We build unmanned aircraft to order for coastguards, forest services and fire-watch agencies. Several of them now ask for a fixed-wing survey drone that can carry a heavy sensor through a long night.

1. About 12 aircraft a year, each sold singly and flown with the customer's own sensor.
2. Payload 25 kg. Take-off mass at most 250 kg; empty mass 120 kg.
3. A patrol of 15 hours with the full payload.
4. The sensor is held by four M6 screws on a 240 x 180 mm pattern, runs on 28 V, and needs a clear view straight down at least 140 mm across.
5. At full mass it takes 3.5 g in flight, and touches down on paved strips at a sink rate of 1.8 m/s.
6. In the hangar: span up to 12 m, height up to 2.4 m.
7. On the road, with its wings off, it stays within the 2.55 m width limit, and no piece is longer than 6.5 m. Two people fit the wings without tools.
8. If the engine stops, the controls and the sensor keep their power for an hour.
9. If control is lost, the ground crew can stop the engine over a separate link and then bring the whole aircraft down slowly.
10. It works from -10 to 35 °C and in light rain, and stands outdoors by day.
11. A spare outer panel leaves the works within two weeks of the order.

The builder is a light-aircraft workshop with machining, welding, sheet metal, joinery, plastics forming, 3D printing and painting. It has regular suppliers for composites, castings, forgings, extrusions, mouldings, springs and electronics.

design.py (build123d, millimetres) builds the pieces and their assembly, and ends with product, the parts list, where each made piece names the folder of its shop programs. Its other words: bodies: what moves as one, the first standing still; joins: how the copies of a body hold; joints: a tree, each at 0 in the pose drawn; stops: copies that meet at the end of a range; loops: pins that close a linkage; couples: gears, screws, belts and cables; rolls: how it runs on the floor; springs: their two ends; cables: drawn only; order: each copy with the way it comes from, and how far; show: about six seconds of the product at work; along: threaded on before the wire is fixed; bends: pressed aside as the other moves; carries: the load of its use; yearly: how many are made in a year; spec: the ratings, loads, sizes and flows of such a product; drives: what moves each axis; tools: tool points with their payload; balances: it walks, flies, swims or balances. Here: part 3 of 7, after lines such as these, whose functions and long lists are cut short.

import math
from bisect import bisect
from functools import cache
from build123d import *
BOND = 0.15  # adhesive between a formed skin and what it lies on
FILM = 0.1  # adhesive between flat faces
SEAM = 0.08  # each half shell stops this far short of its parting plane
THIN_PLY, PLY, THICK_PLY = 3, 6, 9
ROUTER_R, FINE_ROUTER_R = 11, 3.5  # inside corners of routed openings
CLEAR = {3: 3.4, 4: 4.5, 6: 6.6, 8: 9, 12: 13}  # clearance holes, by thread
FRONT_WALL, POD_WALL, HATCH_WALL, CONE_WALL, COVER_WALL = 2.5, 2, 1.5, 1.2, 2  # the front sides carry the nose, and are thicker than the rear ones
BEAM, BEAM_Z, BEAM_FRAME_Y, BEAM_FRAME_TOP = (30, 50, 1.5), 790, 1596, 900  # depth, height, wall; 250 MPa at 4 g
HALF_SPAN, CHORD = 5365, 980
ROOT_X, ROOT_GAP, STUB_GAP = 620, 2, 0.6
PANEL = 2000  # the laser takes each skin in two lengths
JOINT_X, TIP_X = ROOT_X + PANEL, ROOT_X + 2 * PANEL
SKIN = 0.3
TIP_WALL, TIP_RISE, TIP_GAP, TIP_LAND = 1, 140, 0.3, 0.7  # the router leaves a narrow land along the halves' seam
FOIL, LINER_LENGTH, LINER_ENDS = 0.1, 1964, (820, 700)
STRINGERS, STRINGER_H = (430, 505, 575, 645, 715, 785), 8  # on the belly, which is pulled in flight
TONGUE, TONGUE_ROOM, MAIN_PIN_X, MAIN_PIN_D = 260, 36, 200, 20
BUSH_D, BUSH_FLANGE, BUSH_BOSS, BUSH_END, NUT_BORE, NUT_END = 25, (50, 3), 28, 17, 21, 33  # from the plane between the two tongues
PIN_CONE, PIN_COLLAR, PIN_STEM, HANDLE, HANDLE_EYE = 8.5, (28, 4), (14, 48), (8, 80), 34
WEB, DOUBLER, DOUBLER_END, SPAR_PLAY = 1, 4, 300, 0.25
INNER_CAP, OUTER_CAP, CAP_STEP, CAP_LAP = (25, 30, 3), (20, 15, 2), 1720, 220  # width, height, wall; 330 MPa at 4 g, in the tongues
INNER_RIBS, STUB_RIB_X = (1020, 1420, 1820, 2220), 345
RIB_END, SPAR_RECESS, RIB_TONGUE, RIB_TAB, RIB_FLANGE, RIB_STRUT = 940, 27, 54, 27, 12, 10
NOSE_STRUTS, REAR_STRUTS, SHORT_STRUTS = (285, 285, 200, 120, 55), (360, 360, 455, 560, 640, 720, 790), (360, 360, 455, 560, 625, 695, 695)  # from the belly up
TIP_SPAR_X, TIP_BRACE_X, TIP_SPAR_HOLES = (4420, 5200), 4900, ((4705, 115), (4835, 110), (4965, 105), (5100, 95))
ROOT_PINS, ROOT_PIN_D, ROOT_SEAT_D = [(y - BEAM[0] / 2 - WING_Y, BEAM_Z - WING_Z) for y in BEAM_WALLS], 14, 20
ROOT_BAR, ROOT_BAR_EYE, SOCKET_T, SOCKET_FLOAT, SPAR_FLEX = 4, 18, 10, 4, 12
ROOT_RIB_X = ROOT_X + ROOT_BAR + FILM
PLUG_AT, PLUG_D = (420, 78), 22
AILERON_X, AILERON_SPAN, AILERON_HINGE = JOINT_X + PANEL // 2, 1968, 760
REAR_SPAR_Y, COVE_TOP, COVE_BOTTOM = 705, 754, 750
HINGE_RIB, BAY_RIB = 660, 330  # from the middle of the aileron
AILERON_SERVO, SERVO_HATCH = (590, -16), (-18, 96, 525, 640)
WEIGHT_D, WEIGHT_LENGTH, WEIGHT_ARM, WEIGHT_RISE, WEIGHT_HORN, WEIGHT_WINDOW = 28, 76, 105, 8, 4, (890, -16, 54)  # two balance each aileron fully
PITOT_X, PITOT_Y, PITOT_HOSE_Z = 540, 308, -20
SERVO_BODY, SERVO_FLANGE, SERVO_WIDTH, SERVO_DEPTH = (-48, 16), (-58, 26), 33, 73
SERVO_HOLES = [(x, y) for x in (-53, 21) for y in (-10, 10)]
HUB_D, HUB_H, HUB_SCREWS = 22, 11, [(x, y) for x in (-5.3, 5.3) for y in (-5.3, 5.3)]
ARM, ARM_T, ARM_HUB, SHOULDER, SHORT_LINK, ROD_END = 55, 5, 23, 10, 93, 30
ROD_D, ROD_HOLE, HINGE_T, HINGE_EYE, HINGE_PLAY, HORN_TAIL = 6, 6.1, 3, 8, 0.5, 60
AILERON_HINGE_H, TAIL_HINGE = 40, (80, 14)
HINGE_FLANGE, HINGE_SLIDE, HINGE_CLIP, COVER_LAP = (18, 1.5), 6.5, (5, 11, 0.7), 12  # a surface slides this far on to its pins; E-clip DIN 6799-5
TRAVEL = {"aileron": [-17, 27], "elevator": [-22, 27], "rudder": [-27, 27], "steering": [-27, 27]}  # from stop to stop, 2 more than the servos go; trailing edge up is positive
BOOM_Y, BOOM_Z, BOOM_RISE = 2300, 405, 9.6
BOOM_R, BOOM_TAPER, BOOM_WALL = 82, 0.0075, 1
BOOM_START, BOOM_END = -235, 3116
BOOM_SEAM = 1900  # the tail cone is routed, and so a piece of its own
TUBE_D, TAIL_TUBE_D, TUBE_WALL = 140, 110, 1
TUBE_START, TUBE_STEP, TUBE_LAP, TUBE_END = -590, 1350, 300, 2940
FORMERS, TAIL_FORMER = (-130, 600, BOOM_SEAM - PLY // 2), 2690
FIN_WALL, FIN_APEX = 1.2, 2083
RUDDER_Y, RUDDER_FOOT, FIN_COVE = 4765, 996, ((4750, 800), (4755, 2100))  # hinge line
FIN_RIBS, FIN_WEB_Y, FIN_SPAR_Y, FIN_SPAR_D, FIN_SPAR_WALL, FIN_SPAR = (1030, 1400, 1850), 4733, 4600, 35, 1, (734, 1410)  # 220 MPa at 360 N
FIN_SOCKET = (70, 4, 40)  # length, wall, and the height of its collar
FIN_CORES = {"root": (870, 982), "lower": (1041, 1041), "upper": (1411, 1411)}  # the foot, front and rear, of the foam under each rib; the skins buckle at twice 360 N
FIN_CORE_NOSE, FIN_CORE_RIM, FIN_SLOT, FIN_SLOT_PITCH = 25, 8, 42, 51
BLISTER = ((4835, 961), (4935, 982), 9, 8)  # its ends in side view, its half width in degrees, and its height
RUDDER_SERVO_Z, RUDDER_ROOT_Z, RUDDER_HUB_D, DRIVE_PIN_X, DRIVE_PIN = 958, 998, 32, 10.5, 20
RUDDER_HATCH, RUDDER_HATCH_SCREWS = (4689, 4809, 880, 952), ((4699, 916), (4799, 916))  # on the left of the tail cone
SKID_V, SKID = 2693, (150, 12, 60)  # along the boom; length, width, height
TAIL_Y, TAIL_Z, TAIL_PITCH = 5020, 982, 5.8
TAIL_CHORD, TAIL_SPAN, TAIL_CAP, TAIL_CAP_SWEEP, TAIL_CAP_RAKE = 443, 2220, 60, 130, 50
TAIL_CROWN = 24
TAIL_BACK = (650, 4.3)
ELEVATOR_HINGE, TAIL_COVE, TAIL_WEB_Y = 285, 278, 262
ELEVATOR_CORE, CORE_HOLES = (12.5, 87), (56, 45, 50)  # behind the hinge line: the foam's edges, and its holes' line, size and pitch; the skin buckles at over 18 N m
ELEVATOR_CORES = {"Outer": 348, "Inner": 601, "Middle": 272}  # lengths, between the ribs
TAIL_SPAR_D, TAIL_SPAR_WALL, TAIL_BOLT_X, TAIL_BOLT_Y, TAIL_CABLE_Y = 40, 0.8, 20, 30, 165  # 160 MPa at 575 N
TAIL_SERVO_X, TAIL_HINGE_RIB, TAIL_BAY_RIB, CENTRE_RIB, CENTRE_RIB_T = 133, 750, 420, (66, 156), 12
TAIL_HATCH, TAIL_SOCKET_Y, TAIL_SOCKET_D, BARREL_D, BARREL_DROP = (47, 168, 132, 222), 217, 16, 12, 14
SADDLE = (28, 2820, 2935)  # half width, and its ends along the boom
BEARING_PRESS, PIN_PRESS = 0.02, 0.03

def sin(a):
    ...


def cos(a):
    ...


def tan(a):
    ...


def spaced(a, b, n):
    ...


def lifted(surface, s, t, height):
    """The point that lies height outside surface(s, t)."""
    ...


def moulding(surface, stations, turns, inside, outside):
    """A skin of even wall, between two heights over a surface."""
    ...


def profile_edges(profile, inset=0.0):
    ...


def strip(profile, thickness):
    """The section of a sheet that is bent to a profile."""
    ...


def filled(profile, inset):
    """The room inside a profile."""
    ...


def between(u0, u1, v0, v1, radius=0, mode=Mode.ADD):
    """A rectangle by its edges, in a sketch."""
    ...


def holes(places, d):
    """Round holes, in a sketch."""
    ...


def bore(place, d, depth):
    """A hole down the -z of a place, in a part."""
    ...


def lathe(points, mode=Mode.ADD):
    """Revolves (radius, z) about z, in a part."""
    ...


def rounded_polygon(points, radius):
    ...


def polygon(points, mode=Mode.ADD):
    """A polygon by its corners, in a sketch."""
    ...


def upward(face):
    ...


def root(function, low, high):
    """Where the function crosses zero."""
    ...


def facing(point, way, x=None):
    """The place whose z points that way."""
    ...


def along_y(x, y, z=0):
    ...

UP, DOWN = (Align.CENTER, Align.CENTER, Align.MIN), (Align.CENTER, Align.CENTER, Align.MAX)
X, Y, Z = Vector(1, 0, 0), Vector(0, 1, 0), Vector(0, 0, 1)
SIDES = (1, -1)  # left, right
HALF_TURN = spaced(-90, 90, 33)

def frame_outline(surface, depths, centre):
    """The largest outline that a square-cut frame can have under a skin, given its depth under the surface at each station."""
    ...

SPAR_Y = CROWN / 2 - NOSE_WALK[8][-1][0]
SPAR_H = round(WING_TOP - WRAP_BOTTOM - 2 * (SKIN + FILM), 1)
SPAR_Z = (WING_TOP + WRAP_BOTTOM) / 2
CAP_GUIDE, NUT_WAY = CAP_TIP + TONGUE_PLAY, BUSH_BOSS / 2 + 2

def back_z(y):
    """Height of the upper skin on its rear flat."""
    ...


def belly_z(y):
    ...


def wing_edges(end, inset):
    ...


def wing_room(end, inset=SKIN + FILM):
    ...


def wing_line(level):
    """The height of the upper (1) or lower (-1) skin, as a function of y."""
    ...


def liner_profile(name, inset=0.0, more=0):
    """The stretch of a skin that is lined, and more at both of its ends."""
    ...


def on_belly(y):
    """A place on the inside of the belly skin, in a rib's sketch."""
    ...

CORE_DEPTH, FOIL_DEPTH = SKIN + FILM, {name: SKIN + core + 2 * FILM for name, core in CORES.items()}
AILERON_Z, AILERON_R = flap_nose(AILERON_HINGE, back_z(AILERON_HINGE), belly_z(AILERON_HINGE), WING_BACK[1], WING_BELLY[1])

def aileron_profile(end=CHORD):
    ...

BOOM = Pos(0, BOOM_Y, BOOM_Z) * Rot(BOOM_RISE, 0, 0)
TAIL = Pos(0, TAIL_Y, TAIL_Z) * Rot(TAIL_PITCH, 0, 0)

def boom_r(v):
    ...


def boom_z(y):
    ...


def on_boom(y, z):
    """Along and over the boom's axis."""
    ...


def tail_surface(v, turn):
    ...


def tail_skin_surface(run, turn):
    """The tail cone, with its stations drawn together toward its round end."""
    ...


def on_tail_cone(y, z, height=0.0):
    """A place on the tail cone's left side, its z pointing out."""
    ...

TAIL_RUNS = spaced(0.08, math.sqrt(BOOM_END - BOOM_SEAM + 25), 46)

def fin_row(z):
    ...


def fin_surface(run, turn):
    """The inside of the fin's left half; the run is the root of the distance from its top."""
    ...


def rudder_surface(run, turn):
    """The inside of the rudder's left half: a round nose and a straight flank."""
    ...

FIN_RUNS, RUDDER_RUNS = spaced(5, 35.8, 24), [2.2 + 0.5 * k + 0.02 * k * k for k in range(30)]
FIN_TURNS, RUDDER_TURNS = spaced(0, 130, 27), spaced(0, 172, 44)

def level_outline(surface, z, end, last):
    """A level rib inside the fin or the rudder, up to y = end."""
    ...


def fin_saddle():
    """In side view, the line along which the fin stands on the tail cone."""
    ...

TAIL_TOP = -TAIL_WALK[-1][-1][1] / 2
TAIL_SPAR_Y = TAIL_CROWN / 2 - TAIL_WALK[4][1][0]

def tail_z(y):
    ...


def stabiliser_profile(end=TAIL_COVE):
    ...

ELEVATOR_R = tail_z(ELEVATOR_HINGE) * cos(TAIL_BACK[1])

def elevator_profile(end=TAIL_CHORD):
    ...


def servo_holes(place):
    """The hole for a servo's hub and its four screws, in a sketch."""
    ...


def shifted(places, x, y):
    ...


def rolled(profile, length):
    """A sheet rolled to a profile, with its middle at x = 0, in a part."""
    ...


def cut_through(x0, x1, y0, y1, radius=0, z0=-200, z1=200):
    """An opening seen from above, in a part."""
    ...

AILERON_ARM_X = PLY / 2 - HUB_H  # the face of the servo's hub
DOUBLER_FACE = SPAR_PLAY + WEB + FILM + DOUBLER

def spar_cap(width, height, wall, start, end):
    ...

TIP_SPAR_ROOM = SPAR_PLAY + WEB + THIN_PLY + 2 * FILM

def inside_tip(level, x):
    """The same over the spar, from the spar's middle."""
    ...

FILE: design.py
@cache
def make_tip_spar():
    """Its two prongs reach over the last ribs, and are bonded to the web."""
    (start, end), crotch = TIP_SPAR_X, TIP_X + PLY + 2 * FILM
    with BuildPart() as spar:
        with BuildSketch():
            with BuildLine():
                upper, lower = (Spline([(x, inside_tip(level, x)) for x in spaced(crotch, end, 13)]) for level in SIDES)
                Line(upper @ 1, lower @ 1)
                Polyline(upper @ 0, (start, (upper @ 0).Y), (start, (lower @ 0).Y), lower @ 0)
            make_face()
            between(0, crotch, -RIB_TONGUE - FILM, RIB_TONGUE + FILM, mode=Mode.SUBTRACT)
            for x, d in TIP_SPAR_HOLES:
                holes([(x, (inside_tip(1, x) + inside_tip(-1, x)) / 2)], d)
        extrude(amount=THIN_PLY, dir=Z)
    return spar.part


@cache
def make_root_bar():
    """Passes through the web, and carries the spar's lift out to the two root pins."""
    eyes = [[(y, z + way * ROOT_BAR_EYE) for y, z in ROOT_PINS] for way in SIDES]
    upper, lower = ([front, *((SPAR_Y + run, SPAR_Z + way * RIB_TAB) for run in (-30, 30)), rear] for (front, rear), way in zip(eyes, SIDES))
    with BuildPart() as bar:
        with BuildSketch():
            with BuildLine():
                Polyline(*upper)
                Polyline(*lower)
                for (y, z), top, bottom, way in zip(ROOT_PINS, *eyes, SIDES):
                    ThreePointArc(top, (y - way * ROOT_BAR_EYE, z), bottom)
            make_face()
            holes(ROOT_PINS, ROOT_SEAT_HOLE)
        extrude(amount=ROOT_BAR, dir=Z)
    return bar.part


@cache
def make_root_cleat():
    return spar_cap(*OUTER_CAP, -RIB_TAB, RIB_TAB)


@cache
def make_drag_plate():
    """Backs the front root pin against the wing's forward pull; its y = 0 lies on the web."""
    inner, outer, reach = ROOT_RIB_X + PLY + FILM, INNER_RIBS[0] - THIN_PLY / 2 - FILM, SPAR_Y - ROOT_PINS[0][0] + 40
    with BuildPart() as brace:
        with BuildSketch():
            polygon([(inner, 0), (outer, 0), (outer, -40), (inner, -reach)])
            holes([(inner + 75, -75)], 90)
            holes([(inner + 185, -62)], 65)
            holes([(inner + 270, -48), (inner + 45, -165)], 50)
        extrude(amount=PLY)
    return brace.part


@cache
def make_spar_stop():
    """On the inner stub rib, against the web's bare side; the hole is for the pitot's hose."""
    with BuildPart() as stop:
        with BuildSketch():
            between(-70, -SPAR_PLAY, -80, 80, 5)
            holes([(PITOT_Y - SPAR_Y, PITOT_HOSE_Z - SPAR_Z)], 10)
        extrude(amount=THIN_PLY)
    return stop.part


@cache
def make_cap_stop():
    """On the inner stub rib that faces the spar stop, against the caps' tips and the stop block; the notch passes a pin's nut."""
    half, foot = SPAR_H / 2 - 1, CAP_GUIDE + 45
    with BuildPart() as stop:
        with BuildSketch():
            polygon([(CAP_GUIDE, -half), (foot, 25 - half), (foot, half - 25), (CAP_GUIDE, half)])
            between(0, TONGUE_ROOM, -NUT_WAY, NUT_WAY, 4, Mode.SUBTRACT)
        extrude(amount=THIN_PLY)
    return stop.part


def truss(struts):
    """The openings between struts that run from the belly to the back and down again, in a sketch."""
    nodes = [Vector(y, wing_line(level)(y) - level * RIB_FLANGE) for y, level in zip(struts, (-1, 1) * len(struts))]
    for a, b, c in zip(nodes, nodes[1:], nodes[2:]):
        sides = [(b - c).length, (c - a).length, (a - b).length]
        centre, radius = (a * sides[0] + b * sides[1] + c * sides[2]) / sum(sides), (b - a).cross(c - a).length / sum(sides)
        add(rounded_polygon([centre + (corner - centre) * (1 - RIB_STRUT / 2 / radius) for corner in (a, b, c)], 6), mode=Mode.SUBTRACT)


def wing_rib(way, lightening=(), end=RIB_END, tab=True, struts=(), liners=(), spliced=False):
    """The sketch of a rib ahead of (-1) or behind (1) the spar. Its tab lies in a slot of the web; without one it lets the wing's tongue pass."""
    web = SPAR_PLAY + WEB + FILM
    with BuildSketch() as outline:
        add(upward(wing_room(end)))
        for name in liners:
            add(strip(liner_profile(name, more=1), FOIL_DEPTH[name] + FOIL + FILM), mode=Mode.SUBTRACT)
        if spliced:
            between(-1, REAR_SPAR_Y, -200, 200, mode=Mode.SUBTRACT)
            add(upward(wing_room(REAR_SPAR_Y + 1, 2 * (SKIN + FILM))))
        between(*sorted((SPAR_Y + way * (SPAR_RECESS if tab else TONGUE_ROOM), SPAR_Y + way * CHORD)), -200, 200, mode=Mode.INTERSECT)
        if tab:
            between(*sorted((SPAR_Y + way * web, SPAR_Y + way * SPAR_RECESS)), SPAR_Z - RIB_TONGUE, SPAR_Z + RIB_TONGUE)
            between(SPAR_Y - web, SPAR_Y + web, *sorted((SPAR_Z - way * 2, SPAR_Z - way * RIB_TAB)))
        for y, z, d in lightening:
            holes([(y, z)], d)
        truss(struts)
    return outline.sketch


def plate(sketch, thickness):
    with BuildPart() as cut:
        extrude(sketch, thickness, dir=Z)
    return cut.part


SERVO_RIB_HOLES = [(425, 26, 125), (535, 52, 64), (602, 48, 44), (665, 30, 52)]
ROOT_SEAT_HOLE = ROOT_SEAT_D + 2 * FILM
ROOT_NOSE_HOLES = [(*ROOT_PINS[0], ROOT_SEAT_HOLE), (58, 8, 54), (215, 26, 115)]
ROOT_REAR_HOLES = [(*ROOT_PINS[1], ROOT_SEAT_HOLE), (*PLUG_AT, PLUG_D + 2 * FILM), (425, 8, 88), (530, 27, 112), (628, 25, 62), (775, 16, 44)]


@cache
def make_nose_rib():
    return plate(wing_rib(-1, struts=NOSE_STRUTS, liners=["Nose"]), THIN_PLY)


@cache
def make_rear_rib():
    with BuildPart() as rib:
        with BuildSketch():
            add(wing_rib(1, struts=REAR_STRUTS, liners=["Inner back"]))
            with Locations(*map(on_belly, STRINGERS)):
                Rectangle(THIN_PLY + 2 * FILM, 2 * (STRINGER_H + FILM), mode=Mode.SUBTRACT)
        extrude(amount=THIN_PLY)
    return rib.part


@cache
def make_short_rib():
    return plate(wing_rib(1, end=REAR_SPAR_Y - FILM, struts=SHORT_STRUTS, liners=["Outer back"]), THIN_PLY)


@cache
def make_root_nose_rib():
    return plate(wing_rib(-1, ROOT_NOSE_HOLES), PLY)


@cache
def make_root_rear_rib():
    return plate(wing_rib(1, ROOT_REAR_HOLES), PLY)


@cache
def make_joint_nose_rib():
    """Under the splices, where the inner skins end."""
    return plate(wing_rib(-1, struts=NOSE_STRUTS, spliced=True), THIN_PLY)


@cache
def make_joint_rear_rib():
    return plate(wing_rib(1, struts=REAR_STRUTS, spliced=True), THIN_PLY)


@cache
def make_servo_rib():
    with BuildPart() as rib:
        with BuildSketch():
            add(wing_rib(1, SERVO_RIB_HOLES, REAR_SPAR_Y - FILM, liners=["Outer back"]))
            servo_holes(AILERON_SERVO)
        extrude(amount=PLY)
    return rib.part


def stub_rib(way, lightening, pin):
    depth, height, _ = BEAM
    with BuildPart() as rib:
        with BuildSketch():
            add(wing_rib(way, lightening, tab=False))
            with Locations(pin):
                Rectangle(depth + 2 * FILM, height + 2 * FILM, mode=Mode.SUBTRACT)
        extrude(amount=THIN_PLY)
    return rib.part


@cache
def make_stub_nose_rib():
    return stub_rib(-1, ROOT_NOSE_HOLES, ROOT_PINS[0])


@cache
def make_stub_rear_rib():
    return stub_rib(1, ROOT_REAR_HOLES, ROOT_PINS[1])


@cache
def make_tip_rib():
    edges = wing_edges(RIB_END - 20, TIP_WALL + BOND)
    with BuildPart() as rib:
        with BuildSketch():
            add(upward(Face(Wire([*edges, Edge.make_line(edges[-1] @ 1, edges[0] @ 0)]))))
            truss(NOSE_STRUTS)
            truss(REAR_STRUTS)
            holes([(40, 8), (805, 14)], 34)
            for level in SIDES:
                between(SPAR_Y - TIP_SPAR_ROOM, SPAR_Y + TIP_SPAR_ROOM, *sorted((SPAR_Z + level * RIB_TONGUE, level * 200)), mode=Mode.SUBTRACT)
        extrude(amount=PLY)
    return rib.part


AILERON_HINGES = (-HINGE_RIB - THIN_PLY / 2 - FILM - HINGE_T / 2, PLY / 2 + FILM + HINGE_T / 2, HINGE_RIB + THIN_PLY / 2 + FILM + HINGE_T / 2)


@cache
def make_rear_spar():
    y, half = REAR_SPAR_Y + THIN_PLY, PANEL / 2
    with BuildPart() as spar:
        with BuildSketch():
            between(-half, half, belly_z(y) + SKIN + FILM, back_z(y) - SKIN - FILM)
            with Locations(*[(x, AILERON_Z) for x in AILERON_HINGES]):
                Rectangle(HINGE_T + 2 * FILM, AILERON_HINGE_H + 2 * FILM, mode=Mode.SUBTRACT)
            for side in SIDES:
                between(*sorted((side * WEIGHT_WINDOW[0], side * PANEL)), *WEIGHT_WINDOW[1:], 8, Mode.SUBTRACT)
                holes([(side * x, AILERON_Z + 4) for x in (80, 165, 250, 410, 495, 580, 740, 820)], 55)
        extrude(amount=THIN_PLY)
    return spar.part


def aileron_hinge_outline():
    reach, half = AILERON_HINGE - REAR_SPAR_Y - 5, AILERON_HINGE_H / 2
    with BuildSketch() as outline:
        Circle(9)
        polygon([(0, -9), (0, 9), (-reach, half), (-reach - 70, half), (-reach - 70, -half), (-reach, -half)])
    return outline.sketch


def hinge_plate(outline):
    with BuildPart() as hinge:
        with BuildSketch():
            add(outline)
            holes([(0, 0)], HINGE_EYE)
        extrude(amount=HINGE_T)
    return hinge.part


@cache
def make_aileron_hinge():
    return hinge_plate(aileron_hinge_outline())


def turned(points):
    with BuildPart() as piece:
        lathe(points)
    return piece.part


PIN_SEAT = ROOT_BAR + PLY
ROOT_PIN_SECTION = [(0, -PIN_SEAT), (9.5, -PIN_SEAT), (10, 0.5 - PIN_SEAT), (10, 0), (14, 0), (14, ROOT_GAP - 0.5), (6.98, ROOT_GAP - 0.5), (6.98, 14), (5, 18), (0, 18)]
PIN_R, PIN_NOSE, PIN_HEAD = MAIN_PIN_D / 2 - 0.03, NUT_BORE - 0.5, -BUSH_END - PIN_COLLAR[1]
PIN_TAIL, PIN_RELIEF = PIN_HEAD - PIN_STEM[1], (4.7, PIN_NOSE, PIN_NOSE + 3)
MAIN_PIN_SECTION = [(0, PIN_TAIL), (PIN_STEM[0] / 2, PIN_TAIL), (PIN_STEM[0] / 2, PIN_HEAD), (PIN_COLLAR[0] / 2, PIN_HEAD), (PIN_COLLAR[0] / 2, -BUSH_END), (PIN_R, -BUSH_END),
                    (PIN_R, PIN_NOSE - PIN_CONE), (6, PIN_NOSE), (6, NUT_END - 1.5), (4.5, NUT_END), (0, NUT_END)]
PIN_EYE = facing((PIN_STEM[0] / 2, 0, PIN_TAIL + HANDLE[0] + 1), X)
HANDLE_HOLE = facing((HANDLE_EYE, 0, HANDLE[0] / 2), Z)


def bush_section(end):
    """The outside of a bush, from the face that meets the other tongue's."""
    r, flange, thickness = (BUSH_D + PIN_PRESS) / 2, BUSH_FLANGE[0] / 2, BUSH_FLANGE[1]
    return [(r - 0.5, 0), (r, 0.5), (r, DOUBLER_FACE), (flange, DOUBLER_FACE), (flange, DOUBLER_FACE + thickness), (BUSH_BOSS / 2, DOUBLER_FACE + thickness), (BUSH_BOSS / 2, end)]


@cache
def make_root_pin():
    return turned(ROOT_PIN_SECTION)


@cache
def make_main_pin():
    """Its cone draws the tongues into line, and its thread then clamps their bushes face to face: 19 kN at 4 g, 61 MPa in shear."""
    radius, start, end = PIN_RELIEF
    with BuildPart() as pin:
        lathe(MAIN_PIN_SECTION)
        lathe([(radius, start), (7, start), (7, end), (radius, end)], Mode.SUBTRACT)
        bore(PIN_EYE, HANDLE[0] - PIN_PRESS, PIN_STEM[0])
    return pin.part


@cache
def make_pin_handle():
    """The eye is for the lanyard that locks the two pins to each other."""
    d, length = HANDLE
    with BuildPart() as handle:
        with BuildSketch(Plane.YZ):
            Circle(d / 2)
        extrude(amount=length / 2, both=True)
        bore(HANDLE_HOLE, 3, d)
    return handle.part


@cache
def make_pin_bush():
    """In the front tongue; its flange takes the pin's tilt."""
    return turned([(MAIN_PIN_D / 2, 0), *bush_section(BUSH_END), (MAIN_PIN_D / 2, BUSH_END)])


@cache
def make_pin_nut():
    """In the rear tongue; a bush that ends in the pin's thread."""
    return turned([(MAIN_PIN_D / 2, 0), *bush_section(NUT_END), (6, NUT_END), (6, NUT_BORE), (MAIN_PIN_D / 2, NUT_BORE)])


# ---------------------------------------------------------------- ailerons

PIN_RIB = (HINGE_T + THIN_PLY) / 2 + HINGE_PLAY  # from a hinge to the rib that carries its pin
AILERON_PIN_RIBS = [x - PIN_RIB for x in AILERON_HINGES]
AILERON_RIBS = (*AILERON_PIN_RIBS, THIN_PLY / 2 - AILERON_SPAN / 2, AILERON_SPAN / 2 - THIN_PLY / 2, AILERON_ARM_X + FILM + THIN_PLY / 2, -BAY_RIB, BAY_RIB)
PIN_GROOVE = FILM + THIN_PLY + HINGE_PLAY + HINGE_T + 0.3, HINGE_CLIP[2] + 0.1
PIN_TIP, PIN_SHANK = FILM + THIN_PLY + HINGE_SLIDE, ROD_D / 2 - 0.01
HINGE_PIN_SECTION = [(0, -HINGE_FLANGE[1]), (HINGE_FLANGE[0] / 2, -HINGE_FLANGE[1]), (HINGE_FLANGE[0] / 2, 0), (PIN_SHANK, 0), (PIN_SHANK, PIN_TIP - 1), (PIN_SHANK - 1, PIN_TIP), (0, PIN_TIP)]


@cache
def make_hinge_pin():
    """Bonded through a rib before the surface is closed. All the pins of a surface point one way, so that it slides off once their clips are out"""
    (start, width), radius = PIN_GROOVE, HINGE_CLIP[0] / 2
    with BuildPart() as pin:
        lathe(HINGE_PIN_SECTION)
        lathe([(radius, start), (4, start), (4, start + width), (radius, start + width)], Mode.SUBTRACT)
    return pin.part


def stop_plate(radius, tail, eye, hinge, travel):
    """Bonded to a rib, round a hinge's eye; its jaws meet the hinge's arm at the ends of the travel"""
    with BuildPart() as stop:
        with BuildSketch():
            Circle(radius)
            polygon([(0, radius), (0, -radius), (tail, -radius / 2), (tail, radius / 2)])
            for angle in (*travel, 0):
                add(Rot(0, 0, -angle) * hinge, mode=Mode.SUBTRACT)
            holes([(0, 0)], eye + 1)
        extrude(amount=HINGE_T)
    return stop.part


@cache
def make_aileron_stop():
    return stop_plate(26, 40, 18, aileron_hinge_outline(), TRAVEL["aileron"])


def flap_skin(profile, span, hinges, hinge_y, horn_x, horn_front, horn_tail):
    """A control surface's skin, with slots in its nose for the hinges and one below for the horn."""
    with BuildPart() as skin:
        rolled(profile, span)
        for x in hinges:
            cut_through(x - HINGE_T / 2 - HINGE_PLAY, x + HINGE_T / 2 + HINGE_SLIDE + 1, 0, hinge_y + ARM_HUB / 2, 3)
        cut_through(horn_x - 0.3, horn_x + ARM_T + 0.3, horn_front, hinge_y + horn_tail + 0.5, z1=0)
    return skin.part


@cache
def make_aileron_skin():
    return flap_skin(aileron_profile(), AILERON_SPAN, AILERON_HINGES, AILERON_HINGE, AILERON_ARM_X - ARM_T, AILERON_HINGE - ARM_HUB / 2 - 0.5, ARM_HUB / 2)


AILERON_RIB_HOLES = [(74, -5, 34), (110, -7, 24), (136, -9, 16)]  # from the hinge line


@cache
def make_aileron_rib():
    with BuildPart() as rib:
        with BuildSketch():
            add(upward(filled(aileron_profile(RIB_END + 10), SKIN + FILM)))
            holes([(AILERON_HINGE, AILERON_Z)], ROD_HOLE)
            for y, z, d in AILERON_RIB_HOLES:
                holes([(AILERON_HINGE + y, AILERON_Z + z)], d)
        extrude(amount=THIN_PLY)
    return rib.part


def round_bar(d, length, wall=0):
    with BuildPart() as bar:
        with BuildSketch():
            Circle(d / 2)
            if wall:
                holes([(0, 0)], d - 2 * wall)
        extrude(amount=length)
    return bar.part


WEIGHT_TAP, COUNTERSINK = 18, 13.44  # for an ISO 10642 M6


@cache
def make_weight_horn():
    """Bonded to an end rib; reaches through the rear spar into the wing"""
    with BuildPart() as horn:
        with BuildSketch():
            with Locations((WEIGHT_ARM, 0)):
                Circle(10)
            polygon([(WEIGHT_ARM, 7), (0, 12), (-55, 9), (-55, -9), (0, -12), (WEIGHT_ARM, -7)])
        extrude(amount=WEIGHT_HORN)
        with Locations((WEIGHT_ARM, 0, WEIGHT_HORN)):
            CounterSinkHole(CLEAR[6] / 2, COUNTERSINK / 2, counter_sink_angle=90)
    return horn.part


@cache
def make_balance_weight():
    with BuildPart() as weight:
        Cylinder(WEIGHT_D / 2, WEIGHT_LENGTH, align=DOWN)
        bore(Pos(), 6, WEIGHT_TAP)
    return weight.part


# ---------------------------------------------------------------- boom and tail cone

@cache
def make_boom_half():
    stations = (BOOM_START, 0, BOOM_SEAM - SEAM)
    with BuildPart() as half:
        with BuildSketch():
            polygon([(boom_r(v), v) for v in stations] + [(boom_r(v) - BOOM_WALL, v) for v in stations[::-1]])
        revolve(axis=Axis.Y)
        split(bisect_by=Plane.YZ.offset(SEAM))
    return half.part


FIN_SEAT = facing((0, *on_boom(FIN_SPAR_Y, boom_z(FIN_SPAR_Y) + TAIL_TUBE_D / 2 + 6)), (0, sin(BOOM_RISE), cos(BOOM_RISE))), FIN_SPAR_D + 0.25, TAIL_TUBE_D + 22


def along_boom(d, start, end, wall=0):
    """A round on the boom's axis, in a part."""
    with BuildSketch(Plane.XZ.offset(-end)) as section:
        Circle(d / 2)
        if wall:
            holes([(0, 0)], d - 2 * wall)
    extrude(section.sketch, end - start)


def make_boom_tube():
    with BuildPart() as tube:
        along_boom(TUBE_D, TUBE_START, TUBE_STEP, TUBE_WALL)
    return tube.part


def make_tail_tube():
    with BuildPart() as tube:
        along_boom(TAIL_TUBE_D, TUBE_STEP - TUBE_LAP, TUBE_END, TUBE_WALL)
        bore(*FIN_SEAT)
    return tube.part


@cache
def make_lap_ring():
    """Between the two tubes, at each end of their lap"""
    return tubular(TAIL_TUBE_D + 2 * FILM, TUBE_D - 2 * (TUBE_WALL + FILM), THICK_PLY)


def make_fin_socket():
    """Bonded round the tail tube; spreads the fin spar's load over the tube's thin wall"""
    (length, wall, collar), (v, _) = FIN_SOCKET, on_boom(FIN_SPAR_Y, boom_z(FIN_SPAR_Y))
    upright = BOOM.inverse() * Pos(0, FIN_SPAR_Y, boom_z(FIN_SPAR_Y) + TAIL_TUBE_D / 2 + collar)
    with BuildPart() as socket:
        along_boom(TAIL_TUBE_D + 2 * wall, v - length / 2, v + length / 2 + 10)
        with Locations(upright):
            Cone(FIN_SPAR_D / 2 + 3 * wall, FIN_SPAR_D / 2 + wall, collar + 12, align=DOWN)
        bore(along_y(0, v + length), TAIL_TUBE_D + 2 * FILM, 2 * length)
        bore(upright, FIN_SPAR_D + 2 * FILM, 2 * TAIL_TUBE_D)
    return socket.part


def make_tail_skid():
    """Under the tail former, which passes its load to the tube"""
    length, width, height = SKID
    keel, stations = -boom_r(SKID_V), (SKID_V - length, SKID_V + length)
    with BuildPart() as skid:
        with BuildSketch(Plane.YZ):
            add(upward(rounded_polygon([(SKID_V + v * length, keel + u) for v, u in ((-0.8, 12), (0.3, 12), (0.3, -height), (0.05, -height))], 8)))
        extrude(amount=width / 2, both=True)
        revolve(Face(Wire.make_polygon([(0, v) for v in stations] + [(boom_r(v) + BOND, v) for v in stations[::-1]])), Axis.Y, mode=Mode.SUBTRACT)
    return skid.part


def former(v, tube):
    with BuildPart() as disc:
        with BuildSketch():
            Circle(round(boom_r(v + PLY) - BOOM_WALL - BOND, 1))
            holes([(0, 0)], tube + 2 * FILM)
        extrude(amount=PLY)
    return disc.part


def make_front_former():
    return former(FORMERS[0], TUBE_D)


def make_middle_former():
    return former(FORMERS[1], TUBE_D)


def make_seam_former():
    return former(FORMERS[2], TAIL_TUBE_D)


def make_tail_former():
    with BuildPart() as disc:
        with BuildSketch():
            add(upward(frame_outline(tail_surface, [(v, BOOM_WALL + BOND) for v in (TAIL_FORMER, TAIL_FORMER + PLY)], 0)))
            holes([(0, 0)], TAIL_TUBE_D + 2 * FILM)
            holes([(0, 80)], 40)
        extrude(amount=PLY)
    return disc.part


def tailplane_seat(gap):
    """In side view, along the boom: the room that the tailplane takes out of the tail cone."""
    place = Pos(*on_boom(TAIL_Y, TAIL_Z)) * Rot(0, 0, TAIL_PITCH - BOOM_RISE)
    nose, *under = [edge for edge in profile_edges(stabiliser_profile(TAIL_COVE), -gap) if (edge @ 1).Y < 0]
    start, end = nose @ 0.5, under[-1] @ 1
    swing = end + Vector(cos(24), -sin(24)) * 150
    return upward(place * Face(Wire([nose.trim(0.5, 1), *under, *Wire.make_polygon([end, swing, (swing.X, 120), (start.X, 120), start], close=False).edges()])))

def rudder_hatch(gap):
    """In side view, along the boom: the opening for the rudder's servo, gap smaller all round."""
    front, rear, foot, top = RUDDER_HATCH
    with BuildSketch() as opening:
        with Locations(Location(on_boom((front + rear) / 2, (foot + top) / 2), -BOOM_RISE)):
            RectangleRounded(rear - front - 2 * gap, top - foot - 2 * gap, 8 - gap)
    return opening.sketch


def tail_cone_outline(side):
    hatch, (front, rear) = rudder_hatch(0), SERVO_FLANGE
    with BuildSketch() as outline:
        between(BOOM_SEAM + SEAM, BOOM_END + 10, -100, 200)
        add(tailplane_seat(1), mode=Mode.SUBTRACT)
        for y, z, width in ((FIN_SPAR_Y, 934, FIN_SPAR_D + 8), (RUDDER_Y + (front + rear) / 2, RUDDER_SERVO_Z + HUB_H + 2, rear - front + 8)):
            with Locations(Location(on_boom(y, z + 50), -BOOM_RISE)):
                RectangleRounded(width, 100, FINE_ROUTER_R, mode=Mode.SUBTRACT)
        if side > 0:
            add(hatch, mode=Mode.SUBTRACT)
    return outline.sketch


def tail_cone_half(side):
    with BuildPart() as half:
        add(moulding(tail_skin_surface, TAIL_RUNS, HALF_TURN, -BOOM_WALL, 0))
        extrude(Plane.YZ.offset(SEAM) * tail_cone_outline(side), 100, dir=X, mode=Mode.INTERSECT)
        if side < 0:
            mirror(about=Plane.YZ, mode=Mode.REPLACE)
    return half.part


def make_left_tail_cone():
    return tail_cone_half(1)


def make_right_tail_cone():
    return tail_cone_half(-1)


def make_rudder_servo_cover():
    """Flush in the tail cone, on two bosses of the servo's mount"""
    hatch = rudder_hatch(0.5)
    box = hatch.bounding_box()
    with BuildPart() as cover:
        add(moulding(tail_surface, spaced(box.min.X - 10, box.max.X + 10, 6), spaced(20, 72, 14), -COVER_WALL, 0))
        extrude(Plane.YZ * hatch, 100, dir=X, mode=Mode.INTERSECT)
        for y, z in RUDDER_HATCH_SCREWS:
            bore(BOOM.inverse() * on_tail_cone(y, z, 3), CLEAR[4], 9)
    return cover.part


def make_tail_blister():
    """On the right of the tail cone's ridge, under the rudder."""
    *ends, half, height = BLISTER
    (first, low), (last, high) = ((v, root(lambda turn: tail_surface(v, turn)[2] - u, 90, 180)) for v, u in (on_boom(*end) for end in ends))
    sections = []
    for share in spaced(0.02, 0.98, 9):
        v, turn, size = first + (last - first) * share, low + (high - low) * share, sin(180 * share) ** 0.6
        *foot, crest = ((x, v, z) for x, _, z in (lifted(tail_surface, v, turn + across * half * size, BOND + rise) for across, rise in ((-1, 0), (-0.5, 0), (0, 0), (0.5, 0), (1, 0), (0, height * size))))
        sections.append(Wire([Edge.make_spline(foot), Edge.make_three_point_arc(foot[-1], crest, foot[0])]))
    with BuildPart() as blister:
        add(Solid.make_loft(sections))
    return blister.part


def tube_room():
    return BOOM * Rot(-90, 0, 0) * Cylinder(TAIL_TUBE_D / 2 + FILM, TUBE_END + 100, align=UP, mode=Mode.PRIVATE)


TAIL_BOLTS, TAIL_BOLT_SEAT = [(side * TAIL_BOLT_X, TAIL_SPAR_Y + way * TAIL_BOLT_Y) for side in SIDES for way in SIDES], 21.5


def make_tail_saddle():
    """Bonded to the boom's tube; the tailplane is bolted on it"""
    half, front, rear = SADDLE
    inside = TAIL.inverse() * BOOM
    with BuildPart() as saddle:
        with Locations(inside * Pos(0, (front + rear) / 2, 30)):
            Box(2 * half, rear - front, 80, align=UP)
        add(TAIL.inverse() * tube_room(), mode=Mode.SUBTRACT)
        extrude(Plane.YZ * filled(stabiliser_profile(), 0), 50, both=True, mode=Mode.SUBTRACT)
        split(bisect_by=Plane.XY, keep=Keep.BOTTOM)
        for y, d in ((-TAIL_BOLT_Y, BARREL_D + 2 * FILM), (0, 18), (TAIL_BOLT_Y, BARREL_D + 2 * FILM)):
            bore(facing((50, TAIL_SPAR_Y + y, -TAIL_TOP - BARREL_DROP), X), d, 100)
        for x, y in TAIL_BOLTS:
            bore(Pos(x, y), CLEAR[6], TAIL_TOP + BARREL_DROP + BARREL_D / 2 + 2)
    return saddle.part


BARREL_TAPS = [Pos(side * TAIL_BOLT_X, 0, BARREL_D / 2) for side in SIDES]


@cache
def make_barrel_nut():
    """Lies across the saddle, and takes two of the tailplane's bolts"""
    with BuildPart() as nut:
        with BuildSketch(Plane.YZ):
            Circle(BARREL_D / 2)
        extrude(amount=SADDLE[0], both=True)
        for place in BARREL_TAPS:
            bore(place, 6, BARREL_D)
    return nut.part


# ---------------------------------------------------------------- fin and rudder

def fin_outline():
    lead, curve = fin_saddle()
    foot = curve @ 1
    with BuildSketch() as outline:
        add(upward(Face(Wire([lead, curve, *Wire.make_polygon([foot, (foot.X, 2100), ((lead @ 0).X, 2100), lead @ 0], close=False).edges()]))))
        polygon([*FIN_COVE, (5100, 2100), (5100, 800)], Mode.SUBTRACT)
    return outline.sketch


def fin_half(side):
    with BuildPart() as half:
        add(moulding(fin_surface, FIN_RUNS, FIN_TURNS, 0, FIN_WALL))
        extrude(Plane.YZ.offset(SEAM) * fin_outline(), 100, dir=X, mode=Mode.INTERSECT)
        if side < 0:
            mirror(about=Plane.YZ, mode=Mode.REPLACE)
    return half.part


def make_left_fin_half():
    return fin_half(1)


def make_right_fin_half():
    return fin_half(-1)


RUDDER_HINGES = [z + THIN_PLY + FILM for z in FIN_RIBS]
RUDDER_RIBS = [z + HINGE_T + HINGE_PLAY for z in RUDDER_HINGES]


def rudder_outline():
    edge = Edge.make_spline([(rudder_surface(run, RUDDER_TURNS[-1])[1] - 0.5, FIN_APEX - run ** 2) for run in spaced(2.55, 33.4, 40)])
    with BuildSketch() as outline:
        add(upward(Face(Wire([edge, *Wire.make_polygon([edge @ 1, (4700, (edge @ 1).Y), (4700, (edge @ 0).Y), edge @ 0], close=False).edges()]))))
        between(4600, 5100, 0, RUDDER_FOOT, mode=Mode.SUBTRACT)
        for z in RUDDER_HINGES:
            between(4600, RUDDER_Y + HINGE_CLIP[1] / 2 + 3, z - HINGE_SLIDE - 1.5, z + HINGE_T + 1, FINE_ROUTER_R, Mode.SUBTRACT)
    return outline.sketch


def rudder_half(side):
    with BuildPart() as half:
        add(moulding(rudder_surface, RUDDER_RUNS, RUDDER_TURNS, 0, FIN_WALL))
        extrude(Plane.YZ.offset(SEAM) * rudder_outline(), 100, dir=X, mode=Mode.INTERSECT)
        if side < 0:
            mirror(about=Plane.YZ, mode=Mode.REPLACE)
    return half.part


def make_left_rudder_half():
    return rudder_half(1)


def make_right_rudder_half():
    return rudder_half(-1)


# Inside the fin and the rudder

def fin_rib(z):
    with BuildPart() as rib:
        with BuildSketch():
            add(upward(level_outline(fin_surface, z + THIN_PLY, FIN_WEB_Y - FILM, 130)))
            if z < FIN_SPAR[1]:
                holes([(0, FIN_SPAR_Y)], FIN_SPAR_D + 2 * FILM)
        extrude(amount=THIN_PLY)
    return rib.part


def make_lower_fin_rib():
    return fin_rib(FIN_RIBS[0])


def make_middle_fin_rib():
    return fin_rib(FIN_RIBS[1])


def make_upper_fin_rib():
    return fin_rib(FIN_RIBS[2])


def make_fin_web():
    def half_width(z):
        return min(abs((level_outline(fin_surface, z, y, 130).edges().sort_by(Axis.Y)[-1] @ 0).X) for y in (FIN_WEB_Y, FIN_WEB_Y + THIN_PLY))

    left = [(half_width(z), z) for z in spaced(FIN_RIBS[0] - 15, FIN_RIBS[2] + 40, 6)]
    with BuildPart() as web:
        with BuildSketch():
            polygon(left + [(-x, z) for x, z in left[::-1]])
            with Locations(*[(0, z + HINGE_T / 2) for z in RUDDER_HINGES]):
                Rectangle(TAIL_HINGE[1] + 2 * FILM, HINGE_T + 2 * FILM, mode=Mode.SUBTRACT)
        extrude(amount=THIN_PLY)
    return web.part


def fin_core_corners(bay):
    """In side view, from the front of its foot: it fills the bay under a rib, back to the web."""
    (front, rear), top, web = FIN_CORES[bay], FIN_RIBS[list(FIN_CORES).index(bay)] - FILM, FIN_WEB_Y - FILM
    return [(fin_row(front)[0] + FIN_CORE_NOSE, front), (web, rear), (web, top), (fin_row(top)[0] + FIN_CORE_NOSE, top)]


def fin_core_slots(bay):
    """The y, and the z of both round ends, of each upright slot that fits inside the core's rim; none lies over the spar."""
    toe, heel, _, brow = map(Vector, fin_core_corners(bay))
    reach, found = FIN_SLOT / 2 + FIN_CORE_RIM, []
    for y in (FIN_SPAR_Y + k * FIN_SLOT_PITCH for k in range(-3, 3) if k or toe.Y > FIN_SPAR[1]):
        low, high = (toe.Y + ((y - toe.X) * edge.Y + way * reach * edge.length) / edge.X for edge, way in ((heel - toe, 1), (brow - toe, -1)))
        if min(high, brow.Y - reach) > low + 5:
            found.append((y, math.ceil(low), math.floor(min(high, brow.Y - reach))))
    return found


def fin_core_outline(bay):
    with BuildSketch() as outline:
        polygon(fin_core_corners(bay))
        for y, low, high in fin_core_slots(bay):
            with Locations((y, (low + high) / 2)):
                SlotCenterToCenter(high - low, FIN_SLOT, 90, mode=Mode.SUBTRACT)
    return outline.sketch


def fin_core(bay, side):
    """Half of a foam core, which ties the fin's skins to each other, to the spar and to the web."""
    corners, sections = fin_core_corners(bay), []
    for z in spaced(corners[0][1] - 5, corners[-1][1] + 5, 5):
        flank = Edge.make_spline([(*lifted(fin_surface, math.sqrt(FIN_APEX - z), turn, -BOND)[:2], z) for turn in spaced(10, 130, 25)], parameters=list(range(25)))
        sections.append(Wire([flank, *Wire.make_polygon([flank @ 1, (-5, (flank @ 1).Y, z), (-5, (flank @ 0).Y, z), flank @ 0], close=False).edges()]))
    with BuildPart() as core:
        add(Solid.make_loft(sections))
        extrude(Plane.YZ.offset(FILM / 2) * fin_core_outline(bay), 50, dir=X, mode=Mode.INTERSECT)
        bore(Pos(0, FIN_SPAR_Y, FIN_SPAR[1]), FIN_SPAR_D + 2 * FILM, FIN_SPAR[1] - FIN_SPAR[0])
        if side < 0:
            mirror(about=Plane.YZ, mode=Mode.REPLACE)
    return core.part


def make_left_root_fin_core():
    return fin_core("root", 1)


def make_right_root_fin_core():
    return fin_core("root", -1)


def make_left_lower_fin_core():
    return fin_core("lower", 1)


def make_right_lower_fin_core():
    return fin_core("lower", -1)


def make_left_upper_fin_core():
    return fin_core("upper", 1)


def make_right_upper_fin_core():
    return fin_core("upper", -1)


def make_fin_spar():
    return round_bar(FIN_SPAR_D, FIN_SPAR[1] - FIN_SPAR[0], FIN_SPAR_WALL)


def rudder_rib(z, thickness, driven=False):
    with BuildPart() as rib:
        with BuildSketch():
            add(upward(level_outline(rudder_surface, z + thickness, fin_row(z)[1] - 30, 172)))
            if driven:
                with Locations((0, RUDDER_Y)):
                    SlotCenterToCenter(2 * DRIVE_PIN_X + 4, ROD_HOLE, mode=Mode.SUBTRACT)
                for y, d in ((28, 28), (60, 24), (88, 20), (112, 16)):
                    holes([(0, RUDDER_Y + y)], d)
            else:
                holes([(0, RUDDER_Y)], ROD_HOLE)
        extrude(amount=thickness)
    return rib.part


def make_rudder_root_rib():
    """The hub's two pins drive it by a slot, in which they slide as the fin bends, and out of which the rudder lifts."""
    return rudder_rib(RUDDER_ROOT_Z, HINGE_T, True)


def make_lower_rudder_rib():
    return rudder_rib(RUDDER_RIBS[0], THIN_PLY)


def make_middle_rudder_rib():
    return rudder_rib(RUDDER_RIBS[1], THIN_PLY)


def make_upper_rudder_rib():
    return rudder_rib(RUDDER_RIBS[2], THIN_PLY)


RUDDER_HUB_H, DRIVE_PIN_RISE = RUDDER_ROOT_Z - RUDDER_SERVO_Z - HUB_H - 4.5, 8.5
DRIVE_PINS = [Pos(0, side * DRIVE_PIN_X, RUDDER_HUB_H) for side in SIDES]


def make_rudder_hub():
    """Its screws are reached from above, with the rudder off."""
    with BuildPart() as hub:
        with BuildSketch():
            Circle(RUDDER_HUB_D / 2)
            holes([(0, 0)], ROD_HOLE)
            holes(HUB_SCREWS, CLEAR[3])
        extrude(amount=RUDDER_HUB_H)
        for place in DRIVE_PINS:
            bore(place, ROD_D - PIN_PRESS, RUDDER_HUB_H)
    return hub.part


RUDDER_SERVO = facing((0, RUDDER_Y, RUDDER_SERVO_Z), Z, Y)


def make_rudder_servo_mount():
    """A bridge that stands on the tail tube, in the servo's own frame; the servo comes out through the cover on the left."""
    front, rear = SERVO_FLANGE
    with BuildPart() as mount:
        with BuildSketch(Plane.XZ):
            between(front - 7, rear + 7, -130, PLY, 3)
            between(front - 1, rear + 1, -140, 0, mode=Mode.SUBTRACT)
        extrude(amount=SERVO_WIDTH / 2, both=True)
        add(RUDDER_SERVO.inverse() * tube_room(), mode=Mode.SUBTRACT)
        add(mount.solids().sort_by(SortBy.VOLUME)[-1], mode=Mode.REPLACE)
        with BuildSketch():
            with Locations((0, -HUB_D / 2)):
                SlotCenterToCenter(HUB_D, HUB_D + 1, 90)
        extrude(amount=PLY, mode=Mode.SUBTRACT)
        for x, y in SERVO_HOLES:
            bore(Pos(x, y, PLY), CLEAR[4], PLY)
        for y, z in RUDDER_HATCH_SCREWS:
            boss = RUDDER_SERVO.inverse() * on_tail_cone(y, z, -COVER_WALL - BOND)
            with Locations(boss):
                Cylinder(5.5, 32, align=DOWN)
            bore(boss, 5, 10)
        bore(facing((rear + 15, 4, -50), X), 14, 15)
    return mount.part


def tail_hinge_outline():
    length, width = TAIL_HINGE
    with BuildSketch() as outline:
        with Locations(((width - length) / 2, 0)):
            SlotOverall(length, width)
    return outline.sketch


@cache
def make_tail_hinge():
    return hinge_plate(tail_hinge_outline())


def make_rudder_stop():
    return stop_plate(19, 45, TAIL_HINGE[1], tail_hinge_outline(), TRAVEL["rudder"])


@cache
def make_elevator_stop():
    return stop_plate(11.5, 40, TAIL_HINGE[1], tail_hinge_outline(), TRAVEL["elevator"])


# ---------------------------------------------------------------- tailplane

TAIL_SERVO_Y, ELEVATOR_ARM_X = ELEVATOR_HINGE - SHORT_LINK, TAIL_SERVO_X - PLY / 2 + HUB_H
TAIL_RIBS = (THIN_PLY / 2 - TAIL_SPAN / 2, -TAIL_HINGE_RIB, -TAIL_BAY_RIB, -TAIL_SERVO_X, TAIL_BAY_RIB, TAIL_HINGE_RIB, TAIL_SPAN / 2 - THIN_PLY / 2)
HINGE_STEP = (THIN_PLY + HINGE_T) / 2 + FILM
ELEVATOR_HINGES = (-TAIL_HINGE_RIB - HINGE_STEP, -TAIL_SERVO_X - HINGE_STEP, TAIL_HINGE_RIB + HINGE_STEP)
ELEVATOR_PIN_RIBS = [x - PIN_RIB for x in ELEVATOR_HINGES]
ELEVATOR_RIBS = (*ELEVATOR_PIN_RIBS, TAIL_RIBS[0], TAIL_RIBS[-1], ELEVATOR_ARM_X - FILM - THIN_PLY / 2)
TAIL_SOCKET = Pos(0, TAIL_SOCKET_Y, -tail_z(TAIL_SOCKET_Y)) * Rot(180 + TAIL_BACK[1], 0, 0)


def under_tailplane(x, y):
    """A place on the lower skin behind the spar, its z pointing out."""
    radius, angle = TAIL_BACK
    lean = min(math.degrees(math.asin((y - TAIL_SPAR_Y - TAIL_CROWN / 2) / radius)), angle)
    return Pos(x, y, radius * (1 - cos(lean)) - TAIL_TOP if lean < angle else -tail_z(y)) * Rot(180 + lean, 0, 0)


TAIL_COVER_SCREWS = [under_tailplane(x + way * COVER_LAP / 2, y - end * COVER_LAP) for x, way in zip(TAIL_HATCH, (-1, 1)) for y, end in zip(TAIL_HATCH[2:], (-1, 1))]


def cover_holes(places):
    for place in places:
        bore(place * Pos(0, 0, 2), CLEAR[3], 4)


def make_right_stabiliser_skin():
    """The two skins meet on the servo's rib"""
    with BuildPart() as skin:
        extrude(Plane.YZ.offset(-TAIL_SPAN / 2) * strip(stabiliser_profile(), SKIN), TAIL_SPAN / 2 + TAIL_SERVO_X - FILM, dir=X)
        for x, y in TAIL_BOLTS:
            bore(Pos(x, y, 50), 13, 50)
            bore(Pos(x, y), 8, 50)
        bore(TAIL_SOCKET * Pos(0, 0, 2), TAIL_SOCKET_D + 2 * FILM, 4)
        cut_through(*TAIL_HATCH, 8, z1=0)
        cover_holes(TAIL_COVER_SCREWS[:2])
    return skin.part


def make_left_stabiliser_skin():
    with BuildPart() as skin:
        extrude(Plane.YZ.offset(TAIL_SPAN / 2) * strip(stabiliser_profile(), SKIN), TAIL_SPAN / 2 - TAIL_SERVO_X - FILM, dir=-X)
        cut_through(*TAIL_HATCH, 8, z1=0)
        cut_through(ELEVATOR_ARM_X - 2 * HINGE_SLIDE, ELEVATOR_ARM_X + ARM_T + 1.5, TAIL_WEB_Y + 4, TAIL_CHORD, 2, z1=0)
        cover_holes(TAIL_COVER_SCREWS[2:])
    return skin.part


def tail_cover_profile():
    (radius, angle), start, drop = TAIL_BACK, TAIL_SPAR_Y + TAIL_CROWN / 2, SKIN
    return (start - 4, -TAIL_TOP - drop), 0, [4, (radius + drop, angle), TAIL_HATCH[3] + COVER_LAP - start - radius * sin(angle)]


def make_tail_servo_cover():
    """Under the elevator's servo"""
    x0, x1, _, _ = TAIL_HATCH
    with BuildPart() as cover:
        extrude(Plane.YZ.offset(x0 - COVER_LAP) * strip(tail_cover_profile(), SKIN), x1 - x0 + 2 * COVER_LAP, dir=X)
        cover_holes(TAIL_COVER_SCREWS)
        cut_through(ELEVATOR_ARM_X - 1.5, ELEVATOR_ARM_X + ARM_T + 1.5, TAIL_SERVO_Y - 26, TAIL_SERVO_Y + 26, 3)
    return cover.part


def stabiliser_rib():
    with BuildSketch() as outline:
        add(upward(filled(stabiliser_profile(TAIL_WEB_Y - FILM), SKIN + FILM)))
        holes([(TAIL_SPAR_Y, 0)], TAIL_SPAR_D + 2 * FILM)
        with Locations((55, 0)):
            SlotOverall(55, 20, mode=Mode.SUBTRACT)
    return outline.sketch


@cache
def make_stabiliser_rib():
    with BuildPart() as rib:
        with BuildSketch():
            add(stabiliser_rib())
            with Locations((TAIL_CABLE_Y, 0)):
                SlotOverall(55, 24, mode=Mode.SUBTRACT)
        extrude(amount=THIN_PLY)
    return rib.part


CENTRE_RIB_HOLES = [facing((y, TAIL_BOLT_SEAT, CENTRE_RIB_T / 2), Y) for _, y in TAIL_BOLTS[:2]]


@cache
def make_centre_rib():
    """Round the spar, which is not drilled; two bolts clamp it to the saddle."""
    with BuildPart() as rib:
        with BuildSketch():
            add(upward(filled(stabiliser_profile(), SKIN + FILM)))
            between(*CENTRE_RIB, -50, 50, mode=Mode.INTERSECT)
            holes([(TAIL_SPAR_Y, 0)], TAIL_SPAR_D + 2 * FILM)
            for (_, y), way in zip(TAIL_BOLTS, SIDES):
                between(*sorted((y - way * 7, y + way * 30)), TAIL_BOLT_SEAT, 50, mode=Mode.SUBTRACT)
        extrude(amount=CENTRE_RIB_T)
        for place in CENTRE_RIB_HOLES:
            bore(place, CLEAR[6], 2 * TAIL_TOP)
    return rib.part


def make_elevator_servo_rib():
    with BuildPart() as rib:
        with BuildSketch():
            add(stabiliser_rib())
            servo_holes((TAIL_SERVO_Y, 0))
        extrude(amount=PLY)
    return rib.part


def make_stabiliser_spar():
    with BuildPart() as spar:
        with BuildSketch(Plane.YZ):
            Circle(TAIL_SPAR_D / 2)
            holes([(0, 0)], TAIL_SPAR_D - 2 * TAIL_SPAR_WALL)
        extrude(amount=TAIL_SPAN / 2, both=True)
    return spar.part


def make_stabiliser_web():
    half = tail_z(TAIL_WEB_Y + THIN_PLY) - SKIN - FILM
    with BuildPart() as web:
        with BuildSketch():
            Rectangle(TAIL_SPAN, 2 * half)
            with Locations(*[(x, 0) for x in ELEVATOR_HINGES]):
                Rectangle(HINGE_T + 2 * FILM, TAIL_HINGE[1] + 2 * FILM, mode=Mode.SUBTRACT)
        extrude(amount=THIN_PLY)
    return web.part


def make_elevator_skin():
    return flap_skin(elevator_profile(), TAIL_SPAN, ELEVATOR_HINGES, ELEVATOR_HINGE, ELEVATOR_ARM_X, 0, HORN_TAIL)


@cache
def make_elevator_rib():
    with BuildPart() as rib:
        with BuildSketch():
            add(upward(filled(elevator_profile(TAIL_CHORD - 25), SKIN + FILM)))
            holes([(ELEVATOR_HINGE, 0)], ROD_HOLE)
        extrude(amount=THIN_PLY)
    return rib.part


ELEVATOR_CORE_X = {"Outer": (TAIL_RIBS[0] + THIN_PLY / 2, ELEVATOR_PIN_RIBS[2] + THIN_PLY / 2 + FILM + HINGE_T), "Inner": (ELEVATOR_PIN_RIBS[0] + THIN_PLY / 2 + FILM + HINGE_T, ELEVATOR_ARM_X + ARM_T),
                   "Middle": (ELEVATOR_PIN_RIBS[1] + THIN_PLY / 2 + FILM + HINGE_T,)}  # the rib, stop or horn against which each begins


def elevator_core_section():
    """About the hinge line."""
    upper = [(y, round((ELEVATOR_R - SKIN - FILM) / cos(TAIL_BACK[1]) - y * tan(TAIL_BACK[1]), 2)) for y in ELEVATOR_CORE]
    return [(y, -z) for y, z in upper] + upper[::-1]


def elevator_core_holes(name):
    (y, d, pitch), length = CORE_HOLES, ELEVATOR_CORES[name]
    count = (length - d - 20) // pitch + 1
    return [Pos(length / 2 + (k - (count - 1) / 2) * pitch, y, ELEVATOR_R) for k in range(count)]


def elevator_core(name):
    """Bonded to both faces of the skin, it makes a torsion box of the elevator, and bridges the hinges' slots"""
    with BuildPart() as core:
        with BuildSketch(Plane.YZ):
            polygon(elevator_core_section())
        extrude(amount=ELEVATOR_CORES[name])
        for place in elevator_core_holes(name):
            bore(place, CORE_HOLES[1], 2 * ELEVATOR_R)
    return core.part


@cache
def make_outer_elevator_core():
    return elevator_core("Outer")


@cache
def make_inner_elevator_core():
    return elevator_core("Inner")


def make_middle_elevator_core():
    return elevator_core("Middle")


def tail_tip(wall):
    """The rounded end of the whole tailplane, from x = 0 outward; with a wall, the room inside it."""
    upper = Wire(profile_edges(stabiliser_profile(TAIL_CHORD), wall))
    sections = []
    for turn in spaced(0, 84, 8):
        front, rear = TAIL_CAP_SWEEP * (1 - cos(turn)), TAIL_CHORD - TAIL_CAP_RAKE * (1 - cos(turn))
        points = upper.positions([0.5 + 0.5 * u * (0.25 + 0.75 * abs(u)) * (0.56 if wall else 1) for u in spaced(-1, 1, 33)])
        curve = Edge.make_spline([((TAIL_CAP - 2 * wall) * sin(turn), front + p.X * (rear - front) / TAIL_CHORD, math.copysign(max(abs(p.Y) * cos(turn) - wall * (1 - cos(turn)), min(abs(p.Y), 0.5)), p.Y)) for p in points],
                                 parameters=list(range(33)))
        sections.append(Wire([curve, Edge.make_line(curve @ 1, curve @ 0)]))
    return Solid.make_loft(sections)


@cache
def make_stabiliser_cap():
    with BuildPart() as cap:
        add(tail_tip(0))
        add(Pos(-FILM, 0, 0) * tail_tip(1.2), mode=Mode.SUBTRACT)
        split(bisect_by=Plane.XZ.offset(ELEVATOR_R + 1.5 - ELEVATOR_HINGE), keep=Keep.TOP)
    return cap.part


@cache
def make_elevator_cap():
    with BuildPart() as cap:
        add(tail_tip(0))
        with BuildSketch(Plane.YZ):
            with Locations((ELEVATOR_HINGE, 0)):
                Circle(ELEVATOR_R - 0.5)
            between(ELEVATOR_HINGE, TAIL_CHORD + 10, -20, 20)
        extrude(amount=2 * TAIL_CAP, both=True, mode=Mode.INTERSECT)
        for x, rear, front_half, rear_half in ((0, 112, 10, 2), (44, 85, 6, 2)):
            with BuildSketch(Plane.YZ.offset(x)):
                polygon(shifted([(-2, -front_half), (rear, -rear_half), (rear, rear_half), (-2, front_half)], ELEVATOR_HINGE, 0))
        loft(mode=Mode.SUBTRACT)
    return cap.part
